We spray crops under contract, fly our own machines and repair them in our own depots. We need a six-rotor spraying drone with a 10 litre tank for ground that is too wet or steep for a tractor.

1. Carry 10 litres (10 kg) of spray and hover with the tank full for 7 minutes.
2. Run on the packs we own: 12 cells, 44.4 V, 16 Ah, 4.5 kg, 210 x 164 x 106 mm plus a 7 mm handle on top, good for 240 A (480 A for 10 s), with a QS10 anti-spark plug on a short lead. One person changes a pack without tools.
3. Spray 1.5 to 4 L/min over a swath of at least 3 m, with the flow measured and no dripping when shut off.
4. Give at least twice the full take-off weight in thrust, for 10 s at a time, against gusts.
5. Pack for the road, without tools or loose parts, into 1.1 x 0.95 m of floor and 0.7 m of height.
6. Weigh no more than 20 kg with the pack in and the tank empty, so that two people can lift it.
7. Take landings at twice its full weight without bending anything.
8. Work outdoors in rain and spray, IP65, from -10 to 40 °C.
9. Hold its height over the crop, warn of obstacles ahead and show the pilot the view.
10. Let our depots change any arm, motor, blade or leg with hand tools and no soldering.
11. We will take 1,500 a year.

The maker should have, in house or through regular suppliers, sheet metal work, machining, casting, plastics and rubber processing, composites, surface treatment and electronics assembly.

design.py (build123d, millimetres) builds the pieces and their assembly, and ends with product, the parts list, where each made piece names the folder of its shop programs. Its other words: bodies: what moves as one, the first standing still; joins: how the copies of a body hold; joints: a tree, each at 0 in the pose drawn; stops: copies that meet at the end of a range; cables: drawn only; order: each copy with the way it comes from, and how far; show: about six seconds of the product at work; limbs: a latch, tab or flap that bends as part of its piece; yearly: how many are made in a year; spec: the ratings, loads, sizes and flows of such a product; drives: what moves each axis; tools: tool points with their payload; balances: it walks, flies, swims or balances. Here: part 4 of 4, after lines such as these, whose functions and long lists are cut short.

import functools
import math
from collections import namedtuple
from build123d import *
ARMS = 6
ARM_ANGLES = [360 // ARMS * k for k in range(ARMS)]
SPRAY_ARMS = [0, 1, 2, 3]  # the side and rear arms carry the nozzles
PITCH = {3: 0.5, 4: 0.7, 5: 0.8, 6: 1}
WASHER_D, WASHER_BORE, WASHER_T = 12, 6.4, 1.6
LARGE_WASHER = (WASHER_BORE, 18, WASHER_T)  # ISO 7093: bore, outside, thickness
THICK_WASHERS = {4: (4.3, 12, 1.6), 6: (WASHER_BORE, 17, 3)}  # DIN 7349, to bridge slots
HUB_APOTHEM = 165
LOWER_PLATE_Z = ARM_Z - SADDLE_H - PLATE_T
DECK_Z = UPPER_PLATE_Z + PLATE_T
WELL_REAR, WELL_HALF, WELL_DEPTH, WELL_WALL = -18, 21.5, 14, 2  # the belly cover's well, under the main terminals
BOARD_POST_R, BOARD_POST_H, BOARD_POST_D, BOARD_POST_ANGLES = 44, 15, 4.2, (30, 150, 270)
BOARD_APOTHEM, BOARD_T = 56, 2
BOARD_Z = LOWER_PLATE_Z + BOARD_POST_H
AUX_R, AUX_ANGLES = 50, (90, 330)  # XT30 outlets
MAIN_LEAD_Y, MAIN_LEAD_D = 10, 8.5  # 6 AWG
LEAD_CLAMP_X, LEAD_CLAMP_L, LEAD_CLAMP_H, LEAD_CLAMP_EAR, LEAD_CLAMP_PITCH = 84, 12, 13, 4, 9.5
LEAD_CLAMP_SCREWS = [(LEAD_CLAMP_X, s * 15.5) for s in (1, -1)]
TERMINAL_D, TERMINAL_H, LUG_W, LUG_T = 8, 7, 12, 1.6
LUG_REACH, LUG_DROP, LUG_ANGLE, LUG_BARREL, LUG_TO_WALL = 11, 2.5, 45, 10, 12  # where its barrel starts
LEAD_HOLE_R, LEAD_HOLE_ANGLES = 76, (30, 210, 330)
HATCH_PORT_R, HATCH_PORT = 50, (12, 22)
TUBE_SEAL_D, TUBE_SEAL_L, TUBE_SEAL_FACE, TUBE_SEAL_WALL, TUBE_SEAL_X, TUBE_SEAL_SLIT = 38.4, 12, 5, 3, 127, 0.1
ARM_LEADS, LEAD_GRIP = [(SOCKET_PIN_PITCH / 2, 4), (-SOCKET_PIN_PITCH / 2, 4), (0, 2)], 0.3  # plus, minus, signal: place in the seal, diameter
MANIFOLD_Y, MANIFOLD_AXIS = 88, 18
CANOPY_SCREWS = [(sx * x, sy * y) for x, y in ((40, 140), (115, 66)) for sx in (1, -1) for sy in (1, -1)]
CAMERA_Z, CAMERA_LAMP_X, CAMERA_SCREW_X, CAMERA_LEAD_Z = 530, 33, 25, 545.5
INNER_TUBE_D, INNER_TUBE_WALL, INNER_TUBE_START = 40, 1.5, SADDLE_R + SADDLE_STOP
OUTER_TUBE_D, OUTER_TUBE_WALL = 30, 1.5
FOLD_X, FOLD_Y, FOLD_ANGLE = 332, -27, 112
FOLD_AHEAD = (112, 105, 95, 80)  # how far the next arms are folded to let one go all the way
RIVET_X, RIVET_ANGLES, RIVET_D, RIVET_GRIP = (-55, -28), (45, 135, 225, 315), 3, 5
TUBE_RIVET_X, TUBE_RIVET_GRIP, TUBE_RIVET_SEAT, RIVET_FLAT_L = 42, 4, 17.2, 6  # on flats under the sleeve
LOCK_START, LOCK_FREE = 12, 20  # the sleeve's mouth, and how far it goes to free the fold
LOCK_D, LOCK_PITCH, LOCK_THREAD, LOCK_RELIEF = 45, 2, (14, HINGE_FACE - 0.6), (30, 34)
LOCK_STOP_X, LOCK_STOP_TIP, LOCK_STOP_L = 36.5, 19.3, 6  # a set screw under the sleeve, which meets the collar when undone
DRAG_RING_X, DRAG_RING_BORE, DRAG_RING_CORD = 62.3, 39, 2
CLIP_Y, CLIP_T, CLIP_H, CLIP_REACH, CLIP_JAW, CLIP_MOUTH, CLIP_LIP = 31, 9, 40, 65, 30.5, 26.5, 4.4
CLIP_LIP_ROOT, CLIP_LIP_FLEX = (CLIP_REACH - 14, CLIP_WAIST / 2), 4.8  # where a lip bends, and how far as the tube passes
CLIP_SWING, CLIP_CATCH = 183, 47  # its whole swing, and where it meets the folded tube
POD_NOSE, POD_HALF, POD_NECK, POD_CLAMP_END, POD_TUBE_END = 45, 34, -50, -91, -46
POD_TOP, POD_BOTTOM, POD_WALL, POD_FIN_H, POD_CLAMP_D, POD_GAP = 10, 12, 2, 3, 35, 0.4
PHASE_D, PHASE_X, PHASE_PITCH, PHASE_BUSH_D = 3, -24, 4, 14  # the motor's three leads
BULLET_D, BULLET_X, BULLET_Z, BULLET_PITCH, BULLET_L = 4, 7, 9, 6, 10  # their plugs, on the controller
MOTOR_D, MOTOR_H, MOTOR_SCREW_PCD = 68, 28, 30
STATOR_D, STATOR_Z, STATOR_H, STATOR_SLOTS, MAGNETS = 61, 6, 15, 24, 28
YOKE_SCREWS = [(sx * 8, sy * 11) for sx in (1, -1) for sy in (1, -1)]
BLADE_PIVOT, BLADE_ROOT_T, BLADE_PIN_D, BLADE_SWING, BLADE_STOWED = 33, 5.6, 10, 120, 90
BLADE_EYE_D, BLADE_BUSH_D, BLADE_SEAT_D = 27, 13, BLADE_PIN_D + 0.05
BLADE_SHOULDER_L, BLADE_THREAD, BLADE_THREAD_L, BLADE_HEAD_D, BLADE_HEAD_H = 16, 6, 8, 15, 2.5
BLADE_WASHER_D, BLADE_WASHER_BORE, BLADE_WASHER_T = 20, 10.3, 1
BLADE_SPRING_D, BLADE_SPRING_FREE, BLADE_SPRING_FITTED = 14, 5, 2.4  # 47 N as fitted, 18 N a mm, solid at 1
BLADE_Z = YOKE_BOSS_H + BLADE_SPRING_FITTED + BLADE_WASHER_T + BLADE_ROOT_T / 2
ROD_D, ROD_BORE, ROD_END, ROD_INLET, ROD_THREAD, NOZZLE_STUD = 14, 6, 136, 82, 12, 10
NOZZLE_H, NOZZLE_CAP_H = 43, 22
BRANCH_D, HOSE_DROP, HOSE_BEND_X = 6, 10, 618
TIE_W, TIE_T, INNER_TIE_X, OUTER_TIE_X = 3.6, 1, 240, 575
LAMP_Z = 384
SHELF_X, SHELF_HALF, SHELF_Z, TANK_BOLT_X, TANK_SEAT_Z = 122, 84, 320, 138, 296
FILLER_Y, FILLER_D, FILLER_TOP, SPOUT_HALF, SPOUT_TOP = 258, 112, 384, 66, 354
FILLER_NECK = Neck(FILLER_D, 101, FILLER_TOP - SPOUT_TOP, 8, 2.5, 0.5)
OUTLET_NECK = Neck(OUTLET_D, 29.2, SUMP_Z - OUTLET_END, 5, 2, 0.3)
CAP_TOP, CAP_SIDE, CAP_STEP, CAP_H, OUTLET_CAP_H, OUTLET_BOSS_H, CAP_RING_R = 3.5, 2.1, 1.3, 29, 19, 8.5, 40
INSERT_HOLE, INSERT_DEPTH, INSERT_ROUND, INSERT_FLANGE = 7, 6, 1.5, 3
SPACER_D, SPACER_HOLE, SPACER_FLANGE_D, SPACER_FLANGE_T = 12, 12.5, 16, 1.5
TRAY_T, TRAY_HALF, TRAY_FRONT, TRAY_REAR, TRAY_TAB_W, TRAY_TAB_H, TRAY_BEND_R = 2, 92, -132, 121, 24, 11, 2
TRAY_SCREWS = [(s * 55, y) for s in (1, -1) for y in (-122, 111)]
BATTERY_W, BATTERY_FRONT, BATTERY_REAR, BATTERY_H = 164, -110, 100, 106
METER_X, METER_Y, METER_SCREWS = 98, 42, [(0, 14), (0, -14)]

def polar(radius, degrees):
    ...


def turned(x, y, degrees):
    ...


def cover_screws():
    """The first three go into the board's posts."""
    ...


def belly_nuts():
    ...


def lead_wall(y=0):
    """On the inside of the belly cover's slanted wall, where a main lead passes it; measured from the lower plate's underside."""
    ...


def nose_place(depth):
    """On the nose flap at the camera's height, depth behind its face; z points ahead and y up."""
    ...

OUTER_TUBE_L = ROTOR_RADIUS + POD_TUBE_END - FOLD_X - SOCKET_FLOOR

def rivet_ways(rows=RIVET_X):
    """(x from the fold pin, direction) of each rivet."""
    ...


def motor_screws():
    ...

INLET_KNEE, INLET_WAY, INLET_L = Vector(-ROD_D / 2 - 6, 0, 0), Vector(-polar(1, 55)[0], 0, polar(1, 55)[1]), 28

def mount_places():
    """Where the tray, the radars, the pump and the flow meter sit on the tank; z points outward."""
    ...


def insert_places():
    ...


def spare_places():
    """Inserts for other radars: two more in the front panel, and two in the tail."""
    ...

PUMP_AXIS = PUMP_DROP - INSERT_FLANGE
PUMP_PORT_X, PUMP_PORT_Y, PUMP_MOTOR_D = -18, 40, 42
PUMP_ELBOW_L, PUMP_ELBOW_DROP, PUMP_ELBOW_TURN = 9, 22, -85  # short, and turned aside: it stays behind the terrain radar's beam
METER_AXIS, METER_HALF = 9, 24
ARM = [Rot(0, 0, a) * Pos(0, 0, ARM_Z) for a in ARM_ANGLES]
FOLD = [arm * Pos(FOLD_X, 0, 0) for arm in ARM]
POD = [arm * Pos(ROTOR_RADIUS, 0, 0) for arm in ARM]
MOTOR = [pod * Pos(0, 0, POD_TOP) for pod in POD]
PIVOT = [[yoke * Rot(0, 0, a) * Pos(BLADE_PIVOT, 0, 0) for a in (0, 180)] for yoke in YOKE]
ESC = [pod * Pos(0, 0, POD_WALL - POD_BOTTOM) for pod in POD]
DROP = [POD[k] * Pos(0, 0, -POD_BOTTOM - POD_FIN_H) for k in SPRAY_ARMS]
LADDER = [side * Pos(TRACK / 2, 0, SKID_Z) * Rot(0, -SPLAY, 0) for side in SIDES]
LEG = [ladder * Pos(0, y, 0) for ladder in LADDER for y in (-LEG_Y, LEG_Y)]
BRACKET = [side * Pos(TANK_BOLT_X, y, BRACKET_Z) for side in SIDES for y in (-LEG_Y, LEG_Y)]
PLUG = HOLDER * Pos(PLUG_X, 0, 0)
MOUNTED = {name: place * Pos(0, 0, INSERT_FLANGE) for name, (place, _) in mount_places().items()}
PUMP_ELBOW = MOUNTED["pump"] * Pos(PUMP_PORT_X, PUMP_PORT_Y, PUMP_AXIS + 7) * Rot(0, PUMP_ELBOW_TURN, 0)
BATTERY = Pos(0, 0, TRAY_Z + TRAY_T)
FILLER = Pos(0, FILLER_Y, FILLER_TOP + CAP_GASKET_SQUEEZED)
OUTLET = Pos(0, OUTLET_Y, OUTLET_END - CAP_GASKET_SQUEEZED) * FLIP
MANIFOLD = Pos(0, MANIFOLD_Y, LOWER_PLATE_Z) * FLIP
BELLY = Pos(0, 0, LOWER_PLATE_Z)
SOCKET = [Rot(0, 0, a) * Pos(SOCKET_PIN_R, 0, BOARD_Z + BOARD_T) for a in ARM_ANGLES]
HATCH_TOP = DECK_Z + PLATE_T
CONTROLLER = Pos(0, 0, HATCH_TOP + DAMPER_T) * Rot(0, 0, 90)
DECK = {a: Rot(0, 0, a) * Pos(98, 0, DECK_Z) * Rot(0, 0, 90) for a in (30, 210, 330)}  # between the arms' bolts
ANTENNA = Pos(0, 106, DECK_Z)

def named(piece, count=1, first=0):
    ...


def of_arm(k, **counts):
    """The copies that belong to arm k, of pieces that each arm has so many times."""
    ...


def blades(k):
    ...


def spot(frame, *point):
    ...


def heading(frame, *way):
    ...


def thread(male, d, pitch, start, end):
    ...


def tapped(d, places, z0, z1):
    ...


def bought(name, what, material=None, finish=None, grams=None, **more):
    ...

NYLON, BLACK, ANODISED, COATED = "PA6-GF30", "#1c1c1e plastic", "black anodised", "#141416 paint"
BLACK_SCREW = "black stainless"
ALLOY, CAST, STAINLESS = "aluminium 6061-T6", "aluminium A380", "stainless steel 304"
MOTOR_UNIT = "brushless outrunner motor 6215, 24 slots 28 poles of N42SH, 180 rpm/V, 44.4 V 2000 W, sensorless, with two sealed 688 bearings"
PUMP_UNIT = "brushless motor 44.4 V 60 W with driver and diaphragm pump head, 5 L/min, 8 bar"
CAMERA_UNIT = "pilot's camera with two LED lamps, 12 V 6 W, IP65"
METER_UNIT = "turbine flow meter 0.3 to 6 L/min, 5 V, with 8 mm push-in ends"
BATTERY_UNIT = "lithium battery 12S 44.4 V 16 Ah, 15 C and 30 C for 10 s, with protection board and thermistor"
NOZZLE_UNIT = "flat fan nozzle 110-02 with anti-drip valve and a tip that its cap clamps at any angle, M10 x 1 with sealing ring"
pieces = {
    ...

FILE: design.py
    **bought("Outer tube", f"woven carbon-fibre tube {OUTER_TUBE_D} x {OUTER_TUBE_WALL}, cut to {OUTER_TUBE_L} and drilled", "carbon fibre", "#303032 plastic", 61),
    **bought("Motor base", MOTOR_UNIT, "aluminium", "#3a3a3c paint", 38, threads=tapped(4, motor_screws(), 0, STATOR_Z)),
    **bought("Motor lead bush", MOTOR_UNIT, "rubber EPDM", "black rubber", 1),
    **bought("Motor stator", MOTOR_UNIT, "electrical steel M270-35A", "steel", 135),
    **bought("Motor winding", MOTOR_UNIT, "copper", "copper", 75),
    **bought("Motor bearing outer ring", MOTOR_UNIT, "bearing steel 100Cr6", "steel", 3),
    **bought("Motor bearing inner ring", MOTOR_UNIT, "bearing steel 100Cr6", "steel", 1),
    **bought("Motor shaft", MOTOR_UNIT, "stainless steel 420", "steel", 11),
    **bought("Motor magnets", MOTOR_UNIT, "NdFeB", "nickel", 27),
    **bought("Motor flux ring", MOTOR_UNIT, "mild steel S235", "#101014 paint", 58),
    **bought("Motor bell", MOTOR_UNIT, "aluminium", "#101014 paint", 32, threads=tapped(3, YOKE_SCREWS, MOTOR_H, 22.5)),
    **bought("Motor controller", "potted field-oriented motor controller with current telemetry, 44.4 V 80 A", "aluminium", "black plastic", 70),
    **bought("Phase plug", "gold-plated bullet plug 4 mm, 70 A, in sealing heat-shrink", "brass", BLACK, 2),
    **bought("Blade bolt", f"low-head shoulder screw {BLADE_PIN_D} x {BLADE_SHOULDER_L}, M{BLADE_THREAD}, class A2-70, with thread lock", STAINLESS, BLACK_SCREW, 14,
             threads=[thread(True, BLADE_THREAD, PITCH[BLADE_THREAD], (0, 0, -BLADE_SHOULDER_L), (0, 0, -BLADE_SHOULDER_L - BLADE_THREAD_L))]),
    **bought("Blade bush", f"knurled moulded-in bush {BLADE_BUSH_D} x {BLADE_PIN_D} x {BLADE_ROOT_T}", "brass", "brass", 2.5),
    **bought("Drag ring", f"ORING {DRAG_RING_BORE}x{DRAG_RING_CORD}", "rubber EPDM", "black rubber"),
    **bought("Blade washer", f"acetal thrust washer {BLADE_WASHER_BORE} x {BLADE_WASHER_D} x {BLADE_WASHER_T}", "acetal (POM)", BLACK, 0.3),
    **bought("Blade wave washer", f"three-turn crest-to-crest wave spring {BLADE_SPRING_D} x {BLADE_PIN_D}, free length {BLADE_SPRING_FREE}, 18 N/mm", "stainless spring steel 301", "stainless", 0.5),
    **{name: {"bought": "thick washer {} x {} x {}, DIN 7349".format(*THICK_WASHERS[d]), "material": STAINLESS, "finish": "stainless"} for name, d in (("Tray washer", 4), ("Tank washer", 6))},
    "Spacer washer": {"bought": "large washer {} x {} x {}, ISO 7093".format(*LARGE_WASHER), "material": STAINLESS, "finish": "stainless"},
    **bought("Rod inlet", "push-in elbow, stainless M5 stud with thread sealant, to 6 mm tube, 10 bar", "acetal (POM)", BLACK, 5, threads=[thread(True, 5, PITCH[5], (-ROD_D / 2, 0, 0), (-ROD_BORE / 2, 0, 0))]),
    **bought("Nozzle body", NOZZLE_UNIT, "acetal (POM)", BLACK, 26, threads=[thread(True, 10, 1, (0, 0, 0), (0, 0, NOZZLE_STUD))]),
    **bought("Nozzle cap", NOZZLE_UNIT, "acetal (POM)", "#e8dc10 plastic", 7),
    **bought("Inner tie", "cable tie 3.6 x 200, weatherproof", "PA6", BLACK, 1), **bought("Outer tie", "cable tie 3.6 x 150, weatherproof", "PA6", BLACK, 1),
    **bought("Camera", CAMERA_UNIT, "ABS", "#3a3a3c plastic", 85, threads=tapped(3, [(CAMERA_SCREW_X, 0), (-CAMERA_SCREW_X, 0)], 0, 7)),
    **bought("Camera lamp", CAMERA_UNIT, "PC", "#fff8d8 plastic", 2),
    **bought("Arm socket", "XT90PW-F board socket, 90 A", "PA6", "#e8c010 plastic", 9),
    **bought("Arm plug", "XT90 plug with pins, 90 A", "PA6", "#e8c010 plastic", 8),
    **bought("Main terminal", "solder-in power terminal M6, 350 A", "brass", "tin", 4, threads=tapped(6, [(0, 0)], -TERMINAL_H, BOARD_T + 1)),

    **bought("Main lug", "45 degree crimp lug, 6 AWG to M6, its barrel in sealing heat-shrink", "copper", "tin", 6),
    **bought("Plate grommet", "rubber grommet 12 x 8 for 2 mm sheet", "rubber EPDM", "black rubber", 1),
    **bought("Cover grommet", "rubber grommet 12 x 8 for 2 mm sheet", "rubber EPDM", "black rubber", 1),
    **bought("Drain valve", "umbrella valve 12 mm for a 3 mm hole, without preload", "silicone", "black rubber", 0.2),
    **bought("Lead clamp", f"twin cable clamp for two leads of {MAIN_LEAD_D}", "PA6", BLACK, 3),
    **bought("Port grommet", "oblong rubber grommet 22 x 12 for 2 mm sheet", "rubber EPDM", "black rubber", 1),
    **bought("Damper pad", "self-adhesive damping foam pad 64 x 40 x 3", "foam", "grey rubber", 2),
    **bought("Flight controller", "flight controller with inertial sensors and barometer, 5 V 5 W, IP65", "aluminium", "#202024 paint", 90),
    **bought("Power module", "power module, 44.4 V in, 5 V 3 A and 12 V 3 A out, fused, IP65", "aluminium", "#202024 paint", 45),
    **bought("Receiver", "2.4 GHz control and video receiver, 12 V 3 W, IP65", "ABS", "#50586a plastic", 35),
    **bought("Bus hub", "CAN bus hub, 12 V, IP65", "ABS", BLACK, 40),
    **bought("Satellite antenna", "RTK satellite receiver with antenna and compass, 5 V 1 W, IP65", "ABS", BLACK, 45),
    **bought("Battery socket", "QS10 anti-spark socket, 400 A for 10 s, 180 A lasting", "PA6", "#e8c010 plastic", 38),
    **bought("Battery plug", "QS10 anti-spark plug, 400 A for 10 s, 180 A lasting", "PA6", "#48484a plastic", 35),
    **bought("Status lamp", "status lamp module, 5 V 1 W, IP65", "ABS", "#343436 plastic", 18),
    **bought("Battery", BATTERY_UNIT, "ABS", "#a4a8ac plastic", 4490), **bought("Battery outlet", BATTERY_UNIT, "TPU", "#2c2c2e plastic", 10),
    **bought("Battery strap", "hook-and-loop webbing strap 25 mm", "fabric", "#6a6e72 plastic", 18),
    **bought("Tank insert", "knurled closed-end flanged heat-set insert M4", "brass", "brass", 3, threads=tapped(4, [(0, 0)], INSERT_FLANGE, -4.5)),
    **bought("Vent valve", "duckbill valve for a 4 mm hole", "silicone", "black rubber", 1),
    **bought("Outlet filter", "tank strainer 50 mesh with rubber rim, 38 mm", "rubber EPDM", "grey rubber", 5),
    **bought("Outlet elbow", "push-in elbow M12 x 1.25 with sealing ring, to 8 mm tube", "acetal (POM)", BLACK, 12, threads=[thread(True, 12, 1.25, (0, 0, 0), (0, 0, -7))]),
    **bought("Pump elbow", "plug-in elbow, 8 mm stem to 8 mm tube, 10 bar", "acetal (POM)", BLACK, 9),
    **bought("Obstacle radar", "millimetre-wave obstacle radar, 12 V 2 W, IP67", "PC", "#2c2c2e plastic", 95),
    **bought("Terrain radar", "millimetre-wave terrain radar, 12 V 2 W, IP67", "PC", "#2c2c2e plastic", 95),
    **bought("Pump", PUMP_UNIT, NYLON, BLACK, 150), **bought("Pump motor", PUMP_UNIT, "aluminium", "#141416 paint", 170), **bought("Pump rotor", PUMP_UNIT, "stainless steel 420", "steel", 70),
    **bought("Flow meter", METER_UNIT, "acetal (POM)", "#38383a plastic", 30), **bought("Meter collet", METER_UNIT, "acetal (POM)", "#3048c0 plastic", 1),
    **bought("Manifold", "push-in manifold, 8 mm to four 6 mm, 10 bar", "acetal (POM)", BLACK, 32),
    **bought("Board post", f"STANDOFF M3x{BOARD_POST_H}"), **bought("Hinge rivet", f"RIVET {RIVET_D}x{RIVET_GRIP}", finish="aluminium"),
    **bought("Tube rivet", f"RIVET {RIVET_D}x{TUBE_RIVET_GRIP}", STAINLESS, "stainless"),
    **bought("Tank spacer", f"flanged compression limiter {SPACER_D} x {WASHER_BORE} x {SHELF_Z - TANK_SEAT_Z}", STAINLESS, "stainless", 17),
}
for standard, finish, names in [
    ("ISO7380 M3x6", "stainless", ["Hatch screw", "Board screw"]), ("ISO7380 M3x8", "stainless", ["Camera screw", "Canopy screw", "Belly screw", "Mount screw"]),
    ("ISO7380 M3x10", "stainless", ["Cover screw"]), ("ISO7380 M4x8", BLACK_SCREW, ["Motor screw", "Tank screw"]), ("ISO7380 M4x30", BLACK_SCREW, ["Ladder bolt", "Bracket bolt", "Holder bolt"]),
    ("ISO4762 M3x10", BLACK_SCREW, ["Retaining screw, thread lock", "Clamp screw", "Yoke screw"]), ("ISO4762 M3x16", BLACK_SCREW, ["Pod screw"]), ("ISO4762 M4x10", "stainless", ["Leg screw"]),
    ("ISO4762 M4x55", BLACK_SCREW, ["Saddle bolt", "Clip bolt"]), ("ISO4762 M6x45", "stainless", ["Tank bolt"]), ("ISO4762 M6x60", "stainless", ["Fold bolt"]),
    ("ISO10511 M4", BLACK_SCREW, ["Clip nut", "Ladder nut", "Holder nut"]), ("ISO7040 M6", BLACK_SCREW, ["Fold nut", "Tank nut"]), ("ISO7089 M6", "stainless", ["Fold washer"]),
    (f"ISO4026 M3x{LOCK_STOP_L}", BLACK_SCREW, ["Lock stop screw, thread lock"]), ("ISO7380 M6x8", "stainless", ["Terminal screw"]), ("DIN137 M6", "stainless", ["Terminal washer"]),
    ("CLINCH M3", "stainless", ["Deck nut", "Belly nut"]), ("CLINCH M4", "stainless", ["Saddle nut", "Leg nut", "Bracket nut"]),
]:
    for name in names:
        pieces.update(bought(name, standard, STAINLESS, finish))

LEGS = ["Plug leg-1", *named("Leg", 3)]
MOTOR_FIXED = dict(Motor_base=1, Motor_lead_bush=1, Motor_stator=1, Motor_winding=1, Motor_bearing_outer_ring=2)
MOTOR_TURNING = dict(Motor_bell=1, Motor_flux_ring=1, Motor_magnets=1, Motor_shaft=1, Motor_bearing_inner_ring=2)
SPRAYER = dict(Rod_mount=1, Mount_screw=2, Drop_rod=1, Rod_inlet=1, Nozzle_body=1, Nozzle_cap=1, Outer_tie=1)
UP, DOWN = [0, 0, 1], [0, 0, -1]

bodies = {"frame": ["Lower plate-1"], "pump rotor": ["Pump rotor-1"], "filler cap": ["Filler cap-1", "Filler gasket-1", "Vent valve-1"]}
joints = [
    {"name": "pump", "type": "hinge", "on": "frame", "moves": "pump rotor", "at": spot(MOUNTED["pump"], 0, 0, PUMP_AXIS), "axis": [1, 0, 0]},
    {"name": "filler", "type": "screw", "on": "frame", "moves": "filler cap", "at": spot(FILLER, 0, 0, 0), "axis": UP, "pitch": FILLER_NECK.pitch, "range": [0, 720], "comes_out": True},
]
drives = [{"joint": "pump", "by": ["Pump motor-1", "Pump rotor-1"], "rated": 0.15, "peak": 0.3, "speed": 18000}]
stops, limbs = [], []
# Every screw that goes into metal and has no lock nut is set with medium thread lock.
joins = [
    # clinched: the sheet flows into a groove under each nut's knurl; the shanks are drawn plain
    *[[nut, "Lower plate-1", "press"] for nut in named("Belly nut", len(belly_nuts())) + named("Saddle nut", 24) + named("Leg nut", 16) + named("Board post", 3)],
    *[[nut, "Upper plate-1", "press"] for nut in named("Deck nut", 14)],
    *[[f"Bracket nut-{n + 1}", f"Tank bracket-{n + 1}", "press"] for n in range(4)],
    *[[insert, "Tank-1", "press"] for insert in named("Tank insert", len(insert_places() + spare_places()))],  # melted in, and held by their knurls
    *[[ring, "Lower plate-1", "snap"] for ring in named("Plate grommet", 3)], *[[ring, "Belly cover-1", "snap"] for ring in named("Cover grommet", 2)],
    *[[ring, "Hatch-1", "snap"] for ring in named("Port grommet", ARMS)], ["Vent valve-1", "Filler cap-1", "snap"], ["Drain valve-1", "Belly cover-1", "snap"],
    # on adhesive tape, which is peeled to change them
    *[[unit, "Upper plate-1", "glue"] for unit in ("Power module-1", "Receiver-1", "Bus hub-1", "Satellite antenna-1")],
    ["Damper pad-1", "Hatch-1", "glue"], ["Flight controller-1", "Damper pad-1", "glue"], ["Canopy gasket-1", "Upper shell-1", "glue"], ["Status lamp-1", "Plug leg-1", "glue"],
    ["Floor gasket-1", "Lower plate-1", "glue"], ["Belly gasket-1", "Belly cover-1", "glue"], *[[terminal, "Power board-1", "solder"] for terminal in named("Main terminal", 2)],
    ["Battery socket-1", "Plug holder-1", "glue"], ["Battery outlet-1", "Battery-1", "glue"],
    # plugs hold by their sprung contacts, the elbow by the pump's collet, and all pull out by hand
    ["Battery plug-1", "Battery socket-1", "press"], ["Pump elbow-1", "Pump-1", "press"], *[[f"Arm plug-{k + 1}", f"Arm socket-{k + 1}", "press"] for k in range(ARMS)],
    ["Battery strap-1", "Battery-1", "tie"], ["Battery strap-1", "Battery tray-1", "tie"],  # drawn tight, and shut by its hook-and-loop end
    ["Filler gasket-1", "Filler cap-1", "press"],
    *[[f"Skid cap-{n + 1}", f"Skid-{n // 2 + 1}", "press"] for n in range(4)],
    ["Filler neck-1", "Tank-1", "weld"], ["Outlet neck-1", "Tank-1", "weld"],  # spin welded
    *[[f"Drop rod-{k + 1}", f"Rod mount-{k + 1}", "glue"] for k in SPRAY_ARMS],  # the epoxy also seals the rod's top
    *[[f"{part} tie-{k + 1}", f"{part} tube-{k + 1}", "tie"] for part in ("Inner", "Outer") for k in SPRAY_ARMS],
]


def folded_blades(k):
    """Both blades of a rotor swung in along their arm."""
    return {f"blade {k + 1}a": BLADE_STOWED, f"blade {k + 1}b": -BLADE_STOWED}


UNLOCKED = {name: value for k in range(ARMS) for name, value in {**folded_blades(k), f"clip {k + 1}": CLIP_CATCH, f"lock {k + 1}.slide": LOCK_FREE, f"lock {k + 1}.turn": 360 * LOCK_FREE / LOCK_PITCH}.items()}


def every(joint, value):
    return {f"{joint} {k + 1}": value for k in range(ARMS)}


def lips(angle):
    return {**every("upper lip", angle), **every("lower lip", angle)}


def before_folding(k):
    """Blades are swung in, clips swung out and locks undone; the arms ahead give way first."""
    return {**UNLOCKED, **lips(CLIP_LIP_FLEX), **{f"fold {(k - ahead) % ARMS + 1}": angle for ahead, angle in reversed(list(enumerate(FOLD_AHEAD, 1)))}}


for k in range(ARMS):
    n = k + 1
    arm, rotor = f"arm {n}", f"rotor {n}"
    bodies[arm] = of_arm(k, Outer_hinge=1, Outer_tube=1, Tube_rivet=4, Drag_ring=1, Pod_deck=1, Pod_tray=1, Pod_gasket=1, Phase_plug=3, Clamp_screw=4, Pod_screw=2, Motor_controller=1, Motor_screw=4, **MOTOR_FIXED, **(SPRAYER if k in SPRAY_ARMS else {}))
    bodies[rotor] = of_arm(k, Blade_yoke=1, Yoke_screw=4, Blade_bar=1, Blade_bolt=2, Blade_washer=4, Blade_wave_washer=2, **MOTOR_TURNING)
    bodies[f"lock {n}"], bodies[f"clip {n}"] = [f"Lock sleeve-{n}", f"Lock stop screw, thread lock-{n}"], [f"Stowage clip-{n}"]
    joints += [
        # open, the sleeve holds the fold; folded, the next arm's clip does. The tube pushes that clip's lips aside: they are listed as opening first
        {"name": f"fold {n}", "type": "hinge", "on": "frame", "moves": arm, "at": spot(FOLD[k], 0, FOLD_Y, 0), "axis": DOWN, "range": [0, FOLD_ANGLE], "after": before_folding(k), "holds_by": [f"Lock sleeve-{n}", f"Inner hinge-{n}"]},
        # the sleeve turns and slides on the outer half, from its cone to its stop screw; the inner half's thread leads it for the first seven turns. The clip swings out first, to free it
        {"name": f"lock {n}", "type": "turn-slide", "on": arm, "moves": f"lock {n}", "at": spot(FOLD[k], LOCK_START, 0, 0), "axis": heading(ARM[k], 1, 0, 0), "range": [0, LOCK_FREE], "after": {f"clip {n}": CLIP_CATCH}, "holds_by": [f"Lock sleeve-{n}", f"Drag ring-{n}"]},
        # the clip's bolt squeezes the two lugs on its eye, and their friction holds it
        {"name": f"clip {n}", "type": "hinge", "on": "frame", "moves": f"clip {n}", "at": spot(FOLD[k], 0, CLIP_Y, 0), "axis": UP, "range": [0, CLIP_SWING], "holds_by": [f"Stowage clip-{n}", f"Inner hinge-{n}"]},
        {"name": rotor, "type": "hinge", "on": arm, "moves": rotor, "at": spot(MOTOR[k], 0, 0, 0), "axis": DOWN if k % 2 else UP},
    ]
    for side, (letter, copy) in enumerate(zip("ab", blades(k))):
        bush = f"Blade bush-{2 * k + side + 1}"
        bodies[f"blade {n}{letter}"] = [copy, bush]
        joins.append([copy, bush, "overmould"])
        joints.append({"name": f"blade {n}{letter}", "type": "hinge", "on": rotor, "moves": f"blade {n}{letter}", "at": spot(PIVOT[k][side], 0, 0, BLADE_Z), "axis": UP,
                       "range": [-BLADE_SWING, BLADE_SWING], "holds_by": [copy, f"Blade washer-{4 * k + 2 * side + 2}"]})
    for s, lip in ((1, "upper"), (-1, "lower")):
        x, z = CLIP_LIP_ROOT
        limbs.append({"name": f"{lip} lip {n}", "of": f"Stowage clip-{n}", "box": [[x - 1, -CLIP_T, min(s * z, s * 2 * z)], [2 * x, CLIP_T, max(s * z, s * 2 * z)]],
                      "at": spot(FOLD[k], x, CLIP_Y, s * z), "axis": heading(ARM[k], 0, -s, 0), "range": [0, CLIP_LIP_FLEX]})
    drives.append({"joint": rotor, "by": [f"Motor stator-{n}", f"Motor magnets-{n}"], "rated": 1.6, "peak": 3.2, "speed": 37000})
    stops += [{"joint": f"fold {n}", "at": 0, "between": [f"Outer hinge-{n}", f"Inner hinge-{n}"]},
              {"joint": f"fold {n}", "at": FOLD_ANGLE, "between": [f"Outer tube-{n}", f"Stowage clip-{(k - 1) % ARMS + 1}"]}]
    joins += [
        [f"Outer tube-{n}", f"Outer hinge-{n}", "glue"], [f"Inner tube-{n}", f"Inner hinge-{n}", "glue"], [f"Arm collar-{n}", f"Inner tube-{n}", "press"],
        [f"Tube seal-{n}", f"Inner tube-{n}", "press"],
        [f"Motor controller-{n}", f"Pod tray-{n}", "glue"], [f"Pod gasket-{n}", f"Pod tray-{n}", "glue"], *[[plug, f"Motor controller-{n}", "press"] for plug in of_arm(k, Phase_plug=3)],
        [f"Arm socket-{n}", "Power board-1", "solder"],
    ]


# ---------------------------------------------------------------- order of assembly
def put(copies, way=None, travel=0, **more):
    step = {"put": [copies] if isinstance(copies, str) else copies, **more}
    return {**step, "from": way, "travel": travel} if way else step


def group(name, *steps):
    return {"group": name, "steps": list(steps)}


def arm_steps(k):
    """An arm is built and cabled on the bench: the controller's leads go plug first through both tubes, and then the slit seal is laid round them and pushed into the root."""
    n, out, back = k + 1, heading(ARM[k], 1, 0, 0), heading(ARM[k], -1, 0, 0)
    rivets = [put(of_arm(k, Hinge_rivet=8)[j::4], heading(ARM[k], *way), 15) for j, (_, way) in enumerate(rivet_ways()[:4])]
    return group(f"cabled arm {n}", put(f"Inner tube-{n}"), put(f"Arm collar-{n}", back, 90), put(f"Inner hinge-{n}", out, 60), *rivets,
                 put(f"Stowage clip-{n}", heading(ARM[k], 0, 1, 0), 25), put(f"Clip bolt-{n}", UP, 60), put(f"Clip nut-{n}", DOWN, 12),
                 *outer_arm_steps(k), put(f"Tube seal-{n}", back, 40))


def outer_arm_steps(k):
    n, out = k + 1, heading(ARM[k], 1, 0, 0)
    return [
        group(f"tube {n}", put(f"Outer hinge-{n}"), put(f"Outer tube-{n}", out, 55),
              *[put(rivet, heading(ARM[k], *way), 15) for rivet, (_, way) in zip(of_arm(k, Tube_rivet=4), rivet_ways([TUBE_RIVET_X]))], put(f"Drag ring-{n}", out, 290)),
        put(f"@tube {n}", out, 45), put(f"Fold washer-{2 * k + 1}", UP, 10), put(f"Fold bolt-{n}", UP, 65), put(f"Fold washer-{2 * n}", DOWN, 16), put(f"Fold nut-{n}", DOWN, 16),
        # the drag ring and the sleeve's plain bore are smeared with silicone grease
        put(f"Lock sleeve-{n}", out, 320), put(f"Lock stop screw, thread lock-{n}", DOWN, 12),
        group(f"motor {n}", put(f"Pod deck-{n}"), put(of_arm(k, **MOTOR_FIXED, **MOTOR_TURNING), UP, 20), put(of_arm(k, Motor_screw=4), DOWN, 20)),
        # the motor's leads are long enough to be plugged in with the deck held 50 above the tray
        group(f"tray {n}", put(f"Pod tray-{n}"), put(f"Motor controller-{n}", UP, 20), put(f"Pod gasket-{n}", UP, 10), put(of_arm(k, Phase_plug=3), path=[heading(ARM[k], 8, 0, 0), [0, 0, 20]])),
        put(f"@motor {n}", UP, 30), put(f"@tray {n}", DOWN, 30), put(of_arm(k, Clamp_screw=4), UP, 25), put(of_arm(k, Pod_screw=2), DOWN, 25),
    ]


def sprayer_steps(k):
    n = k + 1
    return [group(f"sprayer {n}", put(f"Drop rod-{n}"), put(f"Rod inlet-{n}", heading(ARM[k], -1, 0, 0), 10), put(f"Rod mount-{n}", UP, 50), put([f"Nozzle body-{n}", f"Nozzle cap-{n}"], DOWN, 15)),
            put(f"@sprayer {n}", DOWN, 20), put(of_arm(k, Mount_screw=2), DOWN, 20), put(of_arm(k, Inner_tie=1, Outer_tie=1), in_place="tied")]


def propeller_steps(k):
    n, washers = k + 1, of_arm(k, Blade_washer=4)
    return [put(f"Blade yoke-{n}", UP, 20), put(of_arm(k, Yoke_screw=4), UP, 30), put(of_arm(k, Blade_wave_washer=2), UP, 20), put(washers[::2], UP, 20),
            *[step for blade, bush in zip(blades(k), of_arm(k, Blade_bush=2)) for step in (group(f"bushed {blade}", put(bush), put(blade, UP, 10)), put(f"@bushed {blade}", UP, 20))],
            put(washers[1::2], UP, 20), put(f"Blade bar-{n}", UP, 20), put(of_arm(k, Blade_bolt=2), UP, 30)]


def ladder_steps(k):
    along, out, inward = heading(LADDER[k], 0, 0, 1), heading(LADDER[k], 1, 0, 0), heading(LADDER[k], -1, 0, 0)
    ends = [heading(LADDER[k], 0, s, 0) for s in (-1, 1)]
    plug = [put("Plug holder-1", along, 100), put("Holder bolt-1", ends[0], 35), put("Holder nut-1", ends[1], 10), put("Battery socket-1", ends[0], 40), put("Status lamp-1", ends[0], 20)]
    return group(f"ladder {k + 1}", put(f"Skid-{k + 1}"),
                 *[put(f"{piece}-{2 * k + j + 1}", ends[j], travel) for piece, travel in (("Skid tee", 210), ("Skid cap", 50)) for j in range(2)],
                 put(LEGS[2 * k:2 * k + 2], along, 40), put(f"Rung-{2 * k + 1}", along, 400), put(f"Rung-{2 * k + 2}", along, 180), *(plug if k == 0 else []),
                 put(of_arm(k, Leg_socket=2), along, 45), put(of_arm(k, Ladder_bolt=8), out, 35), put(of_arm(k, Ladder_nut=8), inward, 12),
                 *[step for j in (2 * k + 1, 2 * k + 2) for step in (
                     group(f"bracket {j}", put(f"Tank bracket-{j}"), put(f"Bracket nut-{j}", inward, 4)), put(f"@bracket {j}", inward, 20))],
                 put(of_arm(k, Bracket_bolt=2), out, 35))


def tank_steps():
    units = [["Battery tray-1"], ["Obstacle radar-1"], ["Terrain radar-1"], ["Pump-1", "Pump motor-1", "Pump rotor-1"], ["Flow meter-1", *named("Meter collet", 2)]]
    steps, first = [put("Tank-1"), put("Filler neck-1", UP, 12), put("Outlet neck-1", DOWN, 12)], 0
    steps += [put(insert, heading(place, 0, 0, 1), 12) for insert, place in zip(named("Tank insert", len(spare_places()), len(insert_places())), spare_places())]
    for unit, (place, screws) in zip(units, mount_places().values()):
        way = heading(place, 0, 0, 1)
        steps += [put(named("Tank insert", len(screws), first), way, 12), put(unit, way, 30)]
        steps += [put(named("Tray washer", len(screws)), way, 15)] * (screws is TRAY_SCREWS) + [put(named("Tank screw", len(screws), first), way, 15)]
        first += len(screws)
    return group("tank", *steps, put("Pump elbow-1", [0, -1, 0], 25), put("Outlet filter-1", DOWN, 40), put("Outlet cap-1", DOWN, 20, lead=OUTLET_NECK.pitch, at=spot(OUTLET, 0, 0, 0)), put("Outlet elbow-1", DOWN, 12),
                 group("lid", put("Filler cap-1"), put("Filler gasket-1", DOWN, 30), put("Vent valve-1", UP, 12)), put("@lid", UP, 30, lead=FILLER_NECK.pitch, at=spot(FILLER, 0, 0, 0)),
                 put(named("Spacer washer", 4), UP, 10))


order = [
    put("Lower plate-1"), put(named("Belly nut", len(belly_nuts())) + named("Leg nut", 16), UP, 10), put(named("Saddle nut", 24), DOWN, 10), put(named("Board post", 3), DOWN, 15),
    put(named("Plate grommet", 3), UP, 10), put("Floor gasket-1", UP, 10), put("Lower shell-1", DOWN, 45), put("Manifold-1", DOWN, 20), put(named("Belly screw", 6), DOWN, 30),
    *[step for k in range(2) for step in (ladder_steps(k), put(f"@ladder {k + 1}", DOWN, 30))], put(named("Leg screw", 16), DOWN, 12),
    group("board", put("Power board-1"), put(named("Arm socket", ARMS), UP, 10), put(named("Main terminal", 2), DOWN, 10)),
    put("@board", UP, 30), put(named("Board screw", 3), UP, 15),
    # the battery socket's leads are threaded through the belly cover's grommets before their lugs are crimped on
    put(named("Main lug", 2), DOWN, 20), put(named("Terminal washer", 2), DOWN, 20), put(named("Terminal screw", 2), DOWN, 20),
    group("belly", put("Belly cover-1"), put(named("Cover grommet", 2), heading(lead_wall(), 0, 0, 1), 10), put("Drain valve-1", DOWN, 8), put("Belly gasket-1", UP, 20)),
    put("@belly", heading(lead_wall(), 0, 0, 1), 25), put("Lead clamp-1", DOWN, 15), put(named("Cover screw", len(cover_screws() + LEAD_CLAMP_SCREWS)), DOWN, 15),
    # the hub is closed with its bolts slack; each arm, led by its plug, is pushed in to the saddles' shoulder and retained, and then its four bolts are drawn tight
    put(named("Saddle", 2 * ARMS)[::2], UP, 30), put(named("Saddle", 2 * ARMS)[1::2], UP, 30),
    group("deck", put("Upper plate-1"), put(named("Deck nut", 14), DOWN, 10)), put("@deck", UP, 20), put(named("Saddle bolt", 24), UP, 60),
    *[step for k in range(ARMS) for step in (arm_steps(k), put(f"@cabled arm {k + 1}", heading(ARM[k], 1, 0, 0), 70), put(f"Retaining screw, thread lock-{k + 1}", UP, 15))],
    tank_steps(), put("@tank", path=[[0, 0, -110], [0, 420, 0]]), put(named("Tank spacer", 4), DOWN, 40),
    # washer and nut are slid onto each bracket from between the legs, and held with a spanner while the bolt is driven from below
    *[put(f"{piece}-{n + 1}", path=[heading(BRACKET[n], *move) for move in ((0, 50 * (-1) ** n, 0), (0, 0, 50), (150, 0, 0))]) for n in range(4) for piece in ("Tank washer", "Tank nut")],
    put(named("Tank bolt", 4), DOWN, 60),
    *[step for k in SPRAY_ARMS for step in sprayer_steps(k)],
    *[put(f"Arm plug-{k + 1}", path=[heading(ARM[k], *move) for move in ((14, 0, 0), (0, 0, 20), (-30, 0, 0), (0, 0, 100))]) for k in range(ARMS)],  # on the arms' leads, through the open hatch
    put("Upper shell-1", UP, 40), put("Canopy gasket-1", UP, 10), group("hatch", put("Hatch-1"), put(named("Port grommet", ARMS), UP, 10)), put("@hatch", UP, 10), put(named("Hatch screw", ARMS), UP, 12), put("Damper pad-1", UP, 10),
    put(["Flight controller-1", "Power module-1", "Receiver-1", "Bus hub-1", "Satellite antenna-1"], UP, 20),
    group("canopy", put("Canopy-1"), put(["Camera-1", *named("Camera lamp", 2)], heading(nose_place(0), 0, 0, 1), 10), put(named("Camera screw", 2), heading(nose_place(0), 0, 0, -1), 10)),
    put("@canopy", UP, 70), put(named("Canopy screw", len(CANOPY_SCREWS)), UP, 40),
    *[step for k in range(ARMS) for step in propeller_steps(k)],
    put(["Battery-1", "Battery outlet-1"], path=[[0, 0, TRAY_TAB_H - TRAY_T + 0.5], [0, -300, 0]]), put("Battery strap-1", in_place="tied"), put("Battery plug-1", [0, -1, 0], 20),
]

# ---------------------------------------------------------------- cables and hoses, mostly
# 44.4 V, 85 A in hover at 28 kg and 320 A with all six motors at their peak: battery (480 A for 10 s), QS10 plug on the leg (400 A for 10 s), two 6 AWG leads, M6 lugs, power board.
# The motor controllers report their current, and after 10 s the flight controller holds the sum to 180 A. Pulling the plug isolates all.
# The pack's protection board trips only on a short; the rail has no fuse, which would drop the aircraft.
# Each pair of power leads runs close together, to keep its field from the compass; the flight controller takes off the 6 uT that are left, by the reported current.
#   44.4 V, 14 A (53 A peak) an arm: XT90 on the board, two 4 mm leads, motor controller, three bullets and phase leads, motor.
#   44.4 V, 1.5 A: fused outlet on the board, pump lead, pump driver.      44.4 V, 1.2 A: fused outlet, power module.
# 5 V, 3 A from the power module: flight controller, and through it the satellite antenna, flow meter and status lamp.
# 12 V, 3 A from the power module: bus hub, and through it both radars; receiver, and through it the camera.
# Each motor controller and the pump take their command from the flight controller; the radio disarms the motors.
# Leads of several cores are drawn as one, without their small plugs and without the ties that hold them to tank and ladders
WORLD = Location()


def via(frame, point, way=None, body="frame"):
    return body, Vector(spot(frame, *point)), way and Vector(heading(frame, *way))


def cable(d, finish, *stations):
    """A run through stations; a bare point belongs to the frame and is passed on the way from the one before to the next."""
    stations = [s if isinstance(s[0], str) else via(WORLD, s) for s in stations]
    through = []
    for k, (body, point, way) in enumerate(stations):
        way = way or (point - stations[k - 1][1]).normalized() + (stations[k + 1][1] - point).normalized()
        through.append([body, list(point), [round(v, 3) for v in way.normalized()]])
    return {"d": d, "finish": finish, "through": through}


def along_arm(k, hole, y, z):
    """From the hub through its hole in the seal, both tubes and the fold, to the motor controller; three open turns give the 55 mm that folding draws."""
    arm, out = f"arm {k + 1}", (1, 0, 0)
    seal = [via(ARM[k], (x, hole, 0), out) for x in (INNER_TUBE_START - 4, TUBE_SEAL_X, TUBE_SEAL_X + TUBE_SEAL_FACE)]
    slack = [via(ARM[k], (150 + 13 * n, *turned(radius + y, z, 90 * n))) for n, radius in enumerate([0, 6, *[11] * 9, 6, 0])]
    return [*seal, *slack, via(FOLD[k], (-10, y, z), out), via(FOLD[k], (45, y, z), out, arm), via(POD[k], (POD_TUBE_END, y, z), out, arm), via(POD[k], (-37, y, z), out, arm), via(POD[k], (-17.5, y, z - 1.5), out, arm)]


def phase_lead(k, side):
    """From the winding through the deck, and in a loop round the controller's capacitors to its plug."""
    y, body = side * PHASE_PITCH, f"arm {k + 1}"
    if side:
        loop = [((PHASE_X + 1, y + side * 9, -2), (0.2, side, 0)), ((-10, side * 26, -1), (1, 0, 0)), ((17, side * 27, -1), (1, 0, 0)), ((27.5, side * 16.5, -1), (0, -side, 0))]
    else:
        loop = [((-15, 4, 0), (1, 0.8, 0)), ((-8, 15, 1.5), (0.6, 1, 0)), ((4, 23.5, 2.5), (1, 0, 0)), ((20, 23.5, 2.5), (1, 0, 0)), ((31, 12, 2.5), (0, -1, 0))]
    return cable(PHASE_D, DARK, via(MOTOR[k], (PHASE_X, y, STATOR_Z - 2.8), DOWN, body), via(MOTOR[k], (PHASE_X, y, -POD_WALL), DOWN, body), *[via(POD[k], point, way, body) for point, way in loop],
                 via(ESC[k], (BULLET_X + BULLET_L, side * BULLET_PITCH, BULLET_Z), (-1, 0, 0), body))


def hatch_port(angle, across, way):
    return via(Rot(0, 0, angle), (HATCH_PORT_R, across, DECK_Z), (0, 0, way))


def lead_hole(angle, across, way=1):
    return via(Rot(0, 0, angle), (LEAD_HOLE_R, across, LOWER_PLATE_Z), (0, 0, way))


RED, DARK, CLEAR = "red rubber", "black rubber", "clear"
BOARD_TOP = BOARD_Z + BOARD_T
AUX_OUTLETS = dict(zip(("pump", "power module"), (polar(AUX_R, angle) for angle in AUX_ANGLES)))
cables = []
for k in range(ARMS):
    cables += [cable(d, colour, via(SOCKET[k], (38, hole, 5), (1, 0, 0)), *along_arm(k, hole, math.copysign(2.2, hole), -1)) for (hole, d), colour in zip(ARM_LEADS, (RED, DARK))]
    cables.append(cable(ARM_LEADS[2][1], "white rubber", via(Rot(0, 0, ARM_ANGLES[k]), (40 if k % 3 else 23, 0, HATCH_TOP + 12), (1, 0, 0)), hatch_port(ARM_ANGLES[k], 0, -1), via(ARM[k], (70, 0, 8), (1, 0, 0)), *along_arm(k, ARM_LEADS[2][0], 0, 2.5)))
    cables += [phase_lead(k, side) for side in (-1, 0, 1)]
for s, colour in ((1, RED), (-1, DARK)):
    wall, clamp = BELLY * lead_wall(s * MAIN_LEAD_Y), BELLY * Pos(LEAD_CLAMP_X, s * LEAD_CLAMP_PITCH / 2, -LEAD_CLAMP_H / 2)
    cables += [
        cable(MAIN_LEAD_D, colour, via(wall, (0, 0, LUG_BARREL - LUG_TO_WALL), UP), via(wall, (0, 0, WELL_WALL + 1.5), UP), via(BELLY, (43, s * (MAIN_LEAD_Y - 0.5), -14.2), (1, -0.08 * s, 0)),
              *[via(clamp, (end * LEAD_CLAMP_L / 2, 0, 0), (1, 0, 0)) for end in (-1, 1)], via(WORLD, (126 + s, 4.5 * s - 4, 467 - s), (1, -0.2, -0.9)),
              via(WORLD, (151 + 1.5 * s, -17 + 3 * s, 437 - 4.5 * s), (0.45, -0.65, -0.65)), via(PLUG, (0, 16, -s * 7), (0, -1, 0))),
        cable(MAIN_LEAD_D, "#48484a rubber", via(BATTERY, (66, BATTERY_FRONT + 12, 56 + 5 * s), (1, 0, 0)), via(WORLD, (112, -122, 410 + 5 * s), (1, -0.6, 0.3)), via(PLUG, (-24, -62, 5 * s), (1, 0, 0)), via(PLUG, (0, -37, 5 * s), (0, 1, 0))),
    ]
cables += [
    cable(3, DARK, via(MOUNTED["pump"], (50, -21, PUMP_AXIS), (0, -1, 0)), (62, 84, 185), (112, 92, 235), (170, 40, 285), (184, 28, 340), (140, 28, 435), (92, 37, 464), lead_hole(30, 2), (45, 45, 524), (12, 52, 522), via(WORLD, (*AUX_OUTLETS["pump"], BOARD_TOP + 9), DOWN)),
    cable(2, "white rubber", via(MOUNTED["pump"], (55, -21, PUMP_AXIS), (0, -1, 0)), (66, 85, 183), (115, 93, 233), (172, 37, 284), (186, 25, 340), (141, 25, 437), (94, 34, 467), via(Rot(0, 0, 30), (LEAD_HOLE_R + 2.4, -0.5, LOWER_PLATE_Z), UP),
          (54, 40, 522), hatch_port(60, -6, 1), (22, 50, 558), via(CONTROLLER, (33, -13.5, 8.5), (-1, 0, 0))),
    cable(2, DARK, via(MOUNTED["meter"], (0, 0, 17), (0, 0, 1)), (140, 34, 235), (174, 32, 285), (186, 22, 340), (142, 22, 435), (93, 30, 463), lead_hole(30, -2), (56, 16, 522), hatch_port(0, 6, 1), via(CONTROLLER, (8, -23, 9), (0, 1, 0))),
    cable(2, DARK, via(LEG[0], (-6, -14, LAMP_Z + 17), (0, 0, 1)), (112, -72, 425), (88, -52, 465), lead_hole(330, 0), (56, -16, 522), hatch_port(0, -6, 1), via(CONTROLLER, (-8, -23, 9), (0, 1, 0))),
    cable(3, RED, via(WORLD, (*AUX_OUTLETS["power module"], BOARD_TOP + 9), UP), hatch_port(300, 7, 1), (44, -46, 556), (58, -74, 553), via(DECK[330], (-26.5, 0, 7), (1, 0, 0))),
    cable(2, RED, via(DECK[330], (0, 17, 7), (0, 1, 0)), via(CONTROLLER, (-18, -23, 12), (0, 1, 0))),
    cable(2, RED, via(DECK[330], (-12, 17, 9), (0, 1, 0)), (30, -66, 560), (-30, -66, 560), via(DECK[210], (14, 18, 9), (0, -1, 0))),
    cable(2, RED, via(DECK[330], (26.5, 0, 7), (1, 0, 0)), (104, 0, 552), via(DECK[30], (-25, 0, 7), (1, 0, 0))),
    cable(2, DARK, via(DECK[30], (0, 18, 7), (0, 1, 0)), via(CONTROLLER, (18, -23, 12), (0, 1, 0))),
    cable(2, DARK, via(DECK[210], (0, 18, 7), (0, 1, 0)), via(CONTROLLER, (-18, 23, 12), (0, -1, 0))),
    cable(2, DARK, via(ANTENNA, (0, -24, 7), (0, -1, 0)), via(CONTROLLER, (33, 0, 8.5), (-1, 0, 0))),

    # the camera's lead has a turn of slack, so it is plugged into the receiver with the canopy held above
    cable(3, DARK, via(WORLD, (0, 1 - HUB_APOTHEM, CAMERA_LEAD_Z), (0, 1, 0)), via(WORLD, (0, -148, CAMERA_LEAD_Z), (0, 1, 0)), *[(x, y - 108, 549 + 2 * n) for n in range(6) for x, y in [polar(24, 180 - 90 * n)]],
          (10, -50, 570), (14, 10, 570), (52, 76, 556), via(DECK[30], (25, 0, 7), (-1, 0, 0))),
    cable(3, DARK, via(MOUNTED["radar"], (0, 41, 8), (0, 1, 0)), (-18, -152, 346), (-44, -156, 325), (-50, -170, 266), (-88, -159, 279), (-134, -148, 298), (-158, -104, 290), (-160, -64, 286), (-175, -39, 306), (-178, -36, 342), (-140, -32, 435), (-92, -38, 464),
          lead_hole(210, 2), (-44, -40, 522), hatch_port(240, -7, 1), (-46, -46, 557), (-58, -76, 553), via(DECK[210], (28, 0, 7), (-1, 0, 0))),
    cable(3, DARK, via(MOUNTED["ground radar"], (0, 42, 8), (0, 1, 0)), (-18, -143, 232), (-50, -164, 258), (-88, -155, 273), (-135, -143, 292), (-156, -102, 283), (-159, -62, 279), (-177, -33, 302), (-181, -30, 342), (-142, -26, 435), (-93, -33, 463),
          lead_hole(210, -2), (-56, -16, 522), hatch_port(180, 6, 1), (-66, -6, 557), (-100, -6, 553), via(DECK[210], (-28, 0, 7), (1, 0, 0))),
    cable(8, CLEAR, via(OUTLET, (0, 26, OUTLET_BOSS_H + 17), (0, 1, 0)), via(MOUNTED["pump"], (PUMP_PORT_X, -PUMP_PORT_Y, PUMP_AXIS + 7), (0, 1, 0))),
    cable(8, CLEAR, via(PUMP_ELBOW, (0, PUMP_ELBOW_L, PUMP_ELBOW_DROP), (0, 0, 1)), via(WORLD, (-72, 7, 151), (0, 1, -0.35)), via(WORLD, (-40, 38, 140), (1, 0, 0)),
          via(WORLD, (40, 39, 140), (1, 0.07, 0)), via(WORLD, (74, METER_Y, 172), (0.1, 0, 1)),
          via(MOUNTED["meter"], (-METER_HALF - 4, 0, METER_AXIS), (1, 0, 0))),
    cable(8, CLEAR, via(MOUNTED["meter"], (METER_HALF + 4, 0, METER_AXIS), (1, 0, 0)), (168, 44, 292), (181, 42, 342), (135, 42, 425), (90, 62, 464), via(WORLD, (50, MANIFOLD_Y, LOWER_PLATE_Z - 7), (-1, 0, 0)), via(MANIFOLD, (23, 0, 7), (-1, 0, 0))),
]
for k, drop in zip(SPRAY_ARMS, DROP):
    side, rear = (1 if k < 2 else -1), k in (1, 2)
    start = via(MANIFOLD, (side * 22, -7 if rear else 7, MANIFOLD_AXIS), (side, 0, 0))
    detour = [] if rear else [(side * 52, 60, 469), (side * 70, 27, 469), (side * 115, 15, 470)]
    cables.append(cable(BRANCH_D, CLEAR, start, *detour, via(ARM[k], (160, 0, -44), (1, 0, 0.05)), via(ARM[k], (INNER_TIE_X, 0, -INNER_TUBE_D / 2 - HOSE_DROP), (1, 0, 0)),
                        via(FOLD[k], (-20, 0, -38), (1, 0, 0)), via(FOLD[k], (110, 0, -34), (1, 0, 0), f"arm {k + 1}"), *[via(ARM[k], (x, 0, -OUTER_TUBE_D / 2 - HOSE_DROP), (1, 0, 0), f"arm {k + 1}") for x in (OUTER_TIE_X, HOSE_BEND_X)],
                        via(drop * Pos(0, 0, -ROD_INLET), INLET_KNEE + INLET_WAY * INLET_L, -INLET_WAY, f"arm {k + 1}")))

show = [
    {"move": {**every("rotor", 2160), "pump": 1440}, "seconds": 2.6, "steady": True},
    {"move": {**every("clip", CLIP_CATCH), **lips(CLIP_LIP_FLEX)}, "seconds": 0.3}, {"move": UNLOCKED, "seconds": 0.5}, {"move": every("fold", FOLD_ANGLE), "seconds": 1.2},
    {"move": lips(0), "seconds": 0.2}, {"move": lips(CLIP_LIP_FLEX), "seconds": 0.2},
    {"move": every("fold", 0), "seconds": 1}, {"move": {**dict.fromkeys(UNLOCKED, 0), **every("clip", CLIP_CATCH), **lips(0)}, "seconds": 0.4}, {"move": every("clip", 0), "seconds": 0.2},
]
product = {
    "name": "Hexacopter crop spraying drone",
    "yearly": 1500,
    "pieces": pieces, "bodies": bodies, "joins": joins, "joints": joints, "stops": stops, "limbs": limbs, "drives": drives, "cables": cables, "order": order,
    "tools": [{"on": "Tank-1", "at": [0, 20, 285], "payload_kg": 10}],
    "balances": True,
    "show": show,
    # 13.5 kg of machine and the 4.5 kg battery, with the tank empty; watts and hours are those of hover with it full.
    # IP65: gaskets, the belly cover and the tube seals shut the hub, and a valve drains it; its seam and the grommets round thin leads are filled with silicone, which is left undrawn
    # The pods have a gasket and a drain, and all that is live in them is potted or sleeved.
    "spec": {"grams": 18000, "volts": 44.4, "watts": 3800, "run_hours": 0.12, "ip": 65, "celsius": [-10, 40], "use": "outdoor, wet", "rpm": 4000,
             "flows": [{"of": "water", "bar": 0.05, "in": [0, FILLER_Y, SPOUT_TOP], "out": spot(OUTLET, 0, 22, OUTLET_BOSS_H + 17), "bore": 4},
                       *[{"of": "water", "bar": 8, "in": spot(drop * Pos(0, 0, -ROD_INLET), *(INLET_KNEE + INLET_WAY * (INLET_L - 4))), "out": spot(drop, 0, 0, 2 - ROD_END - NOZZLE_H - NOZZLE_CAP_H), "bore": 1} for drop in DROP[:1]]]},
}
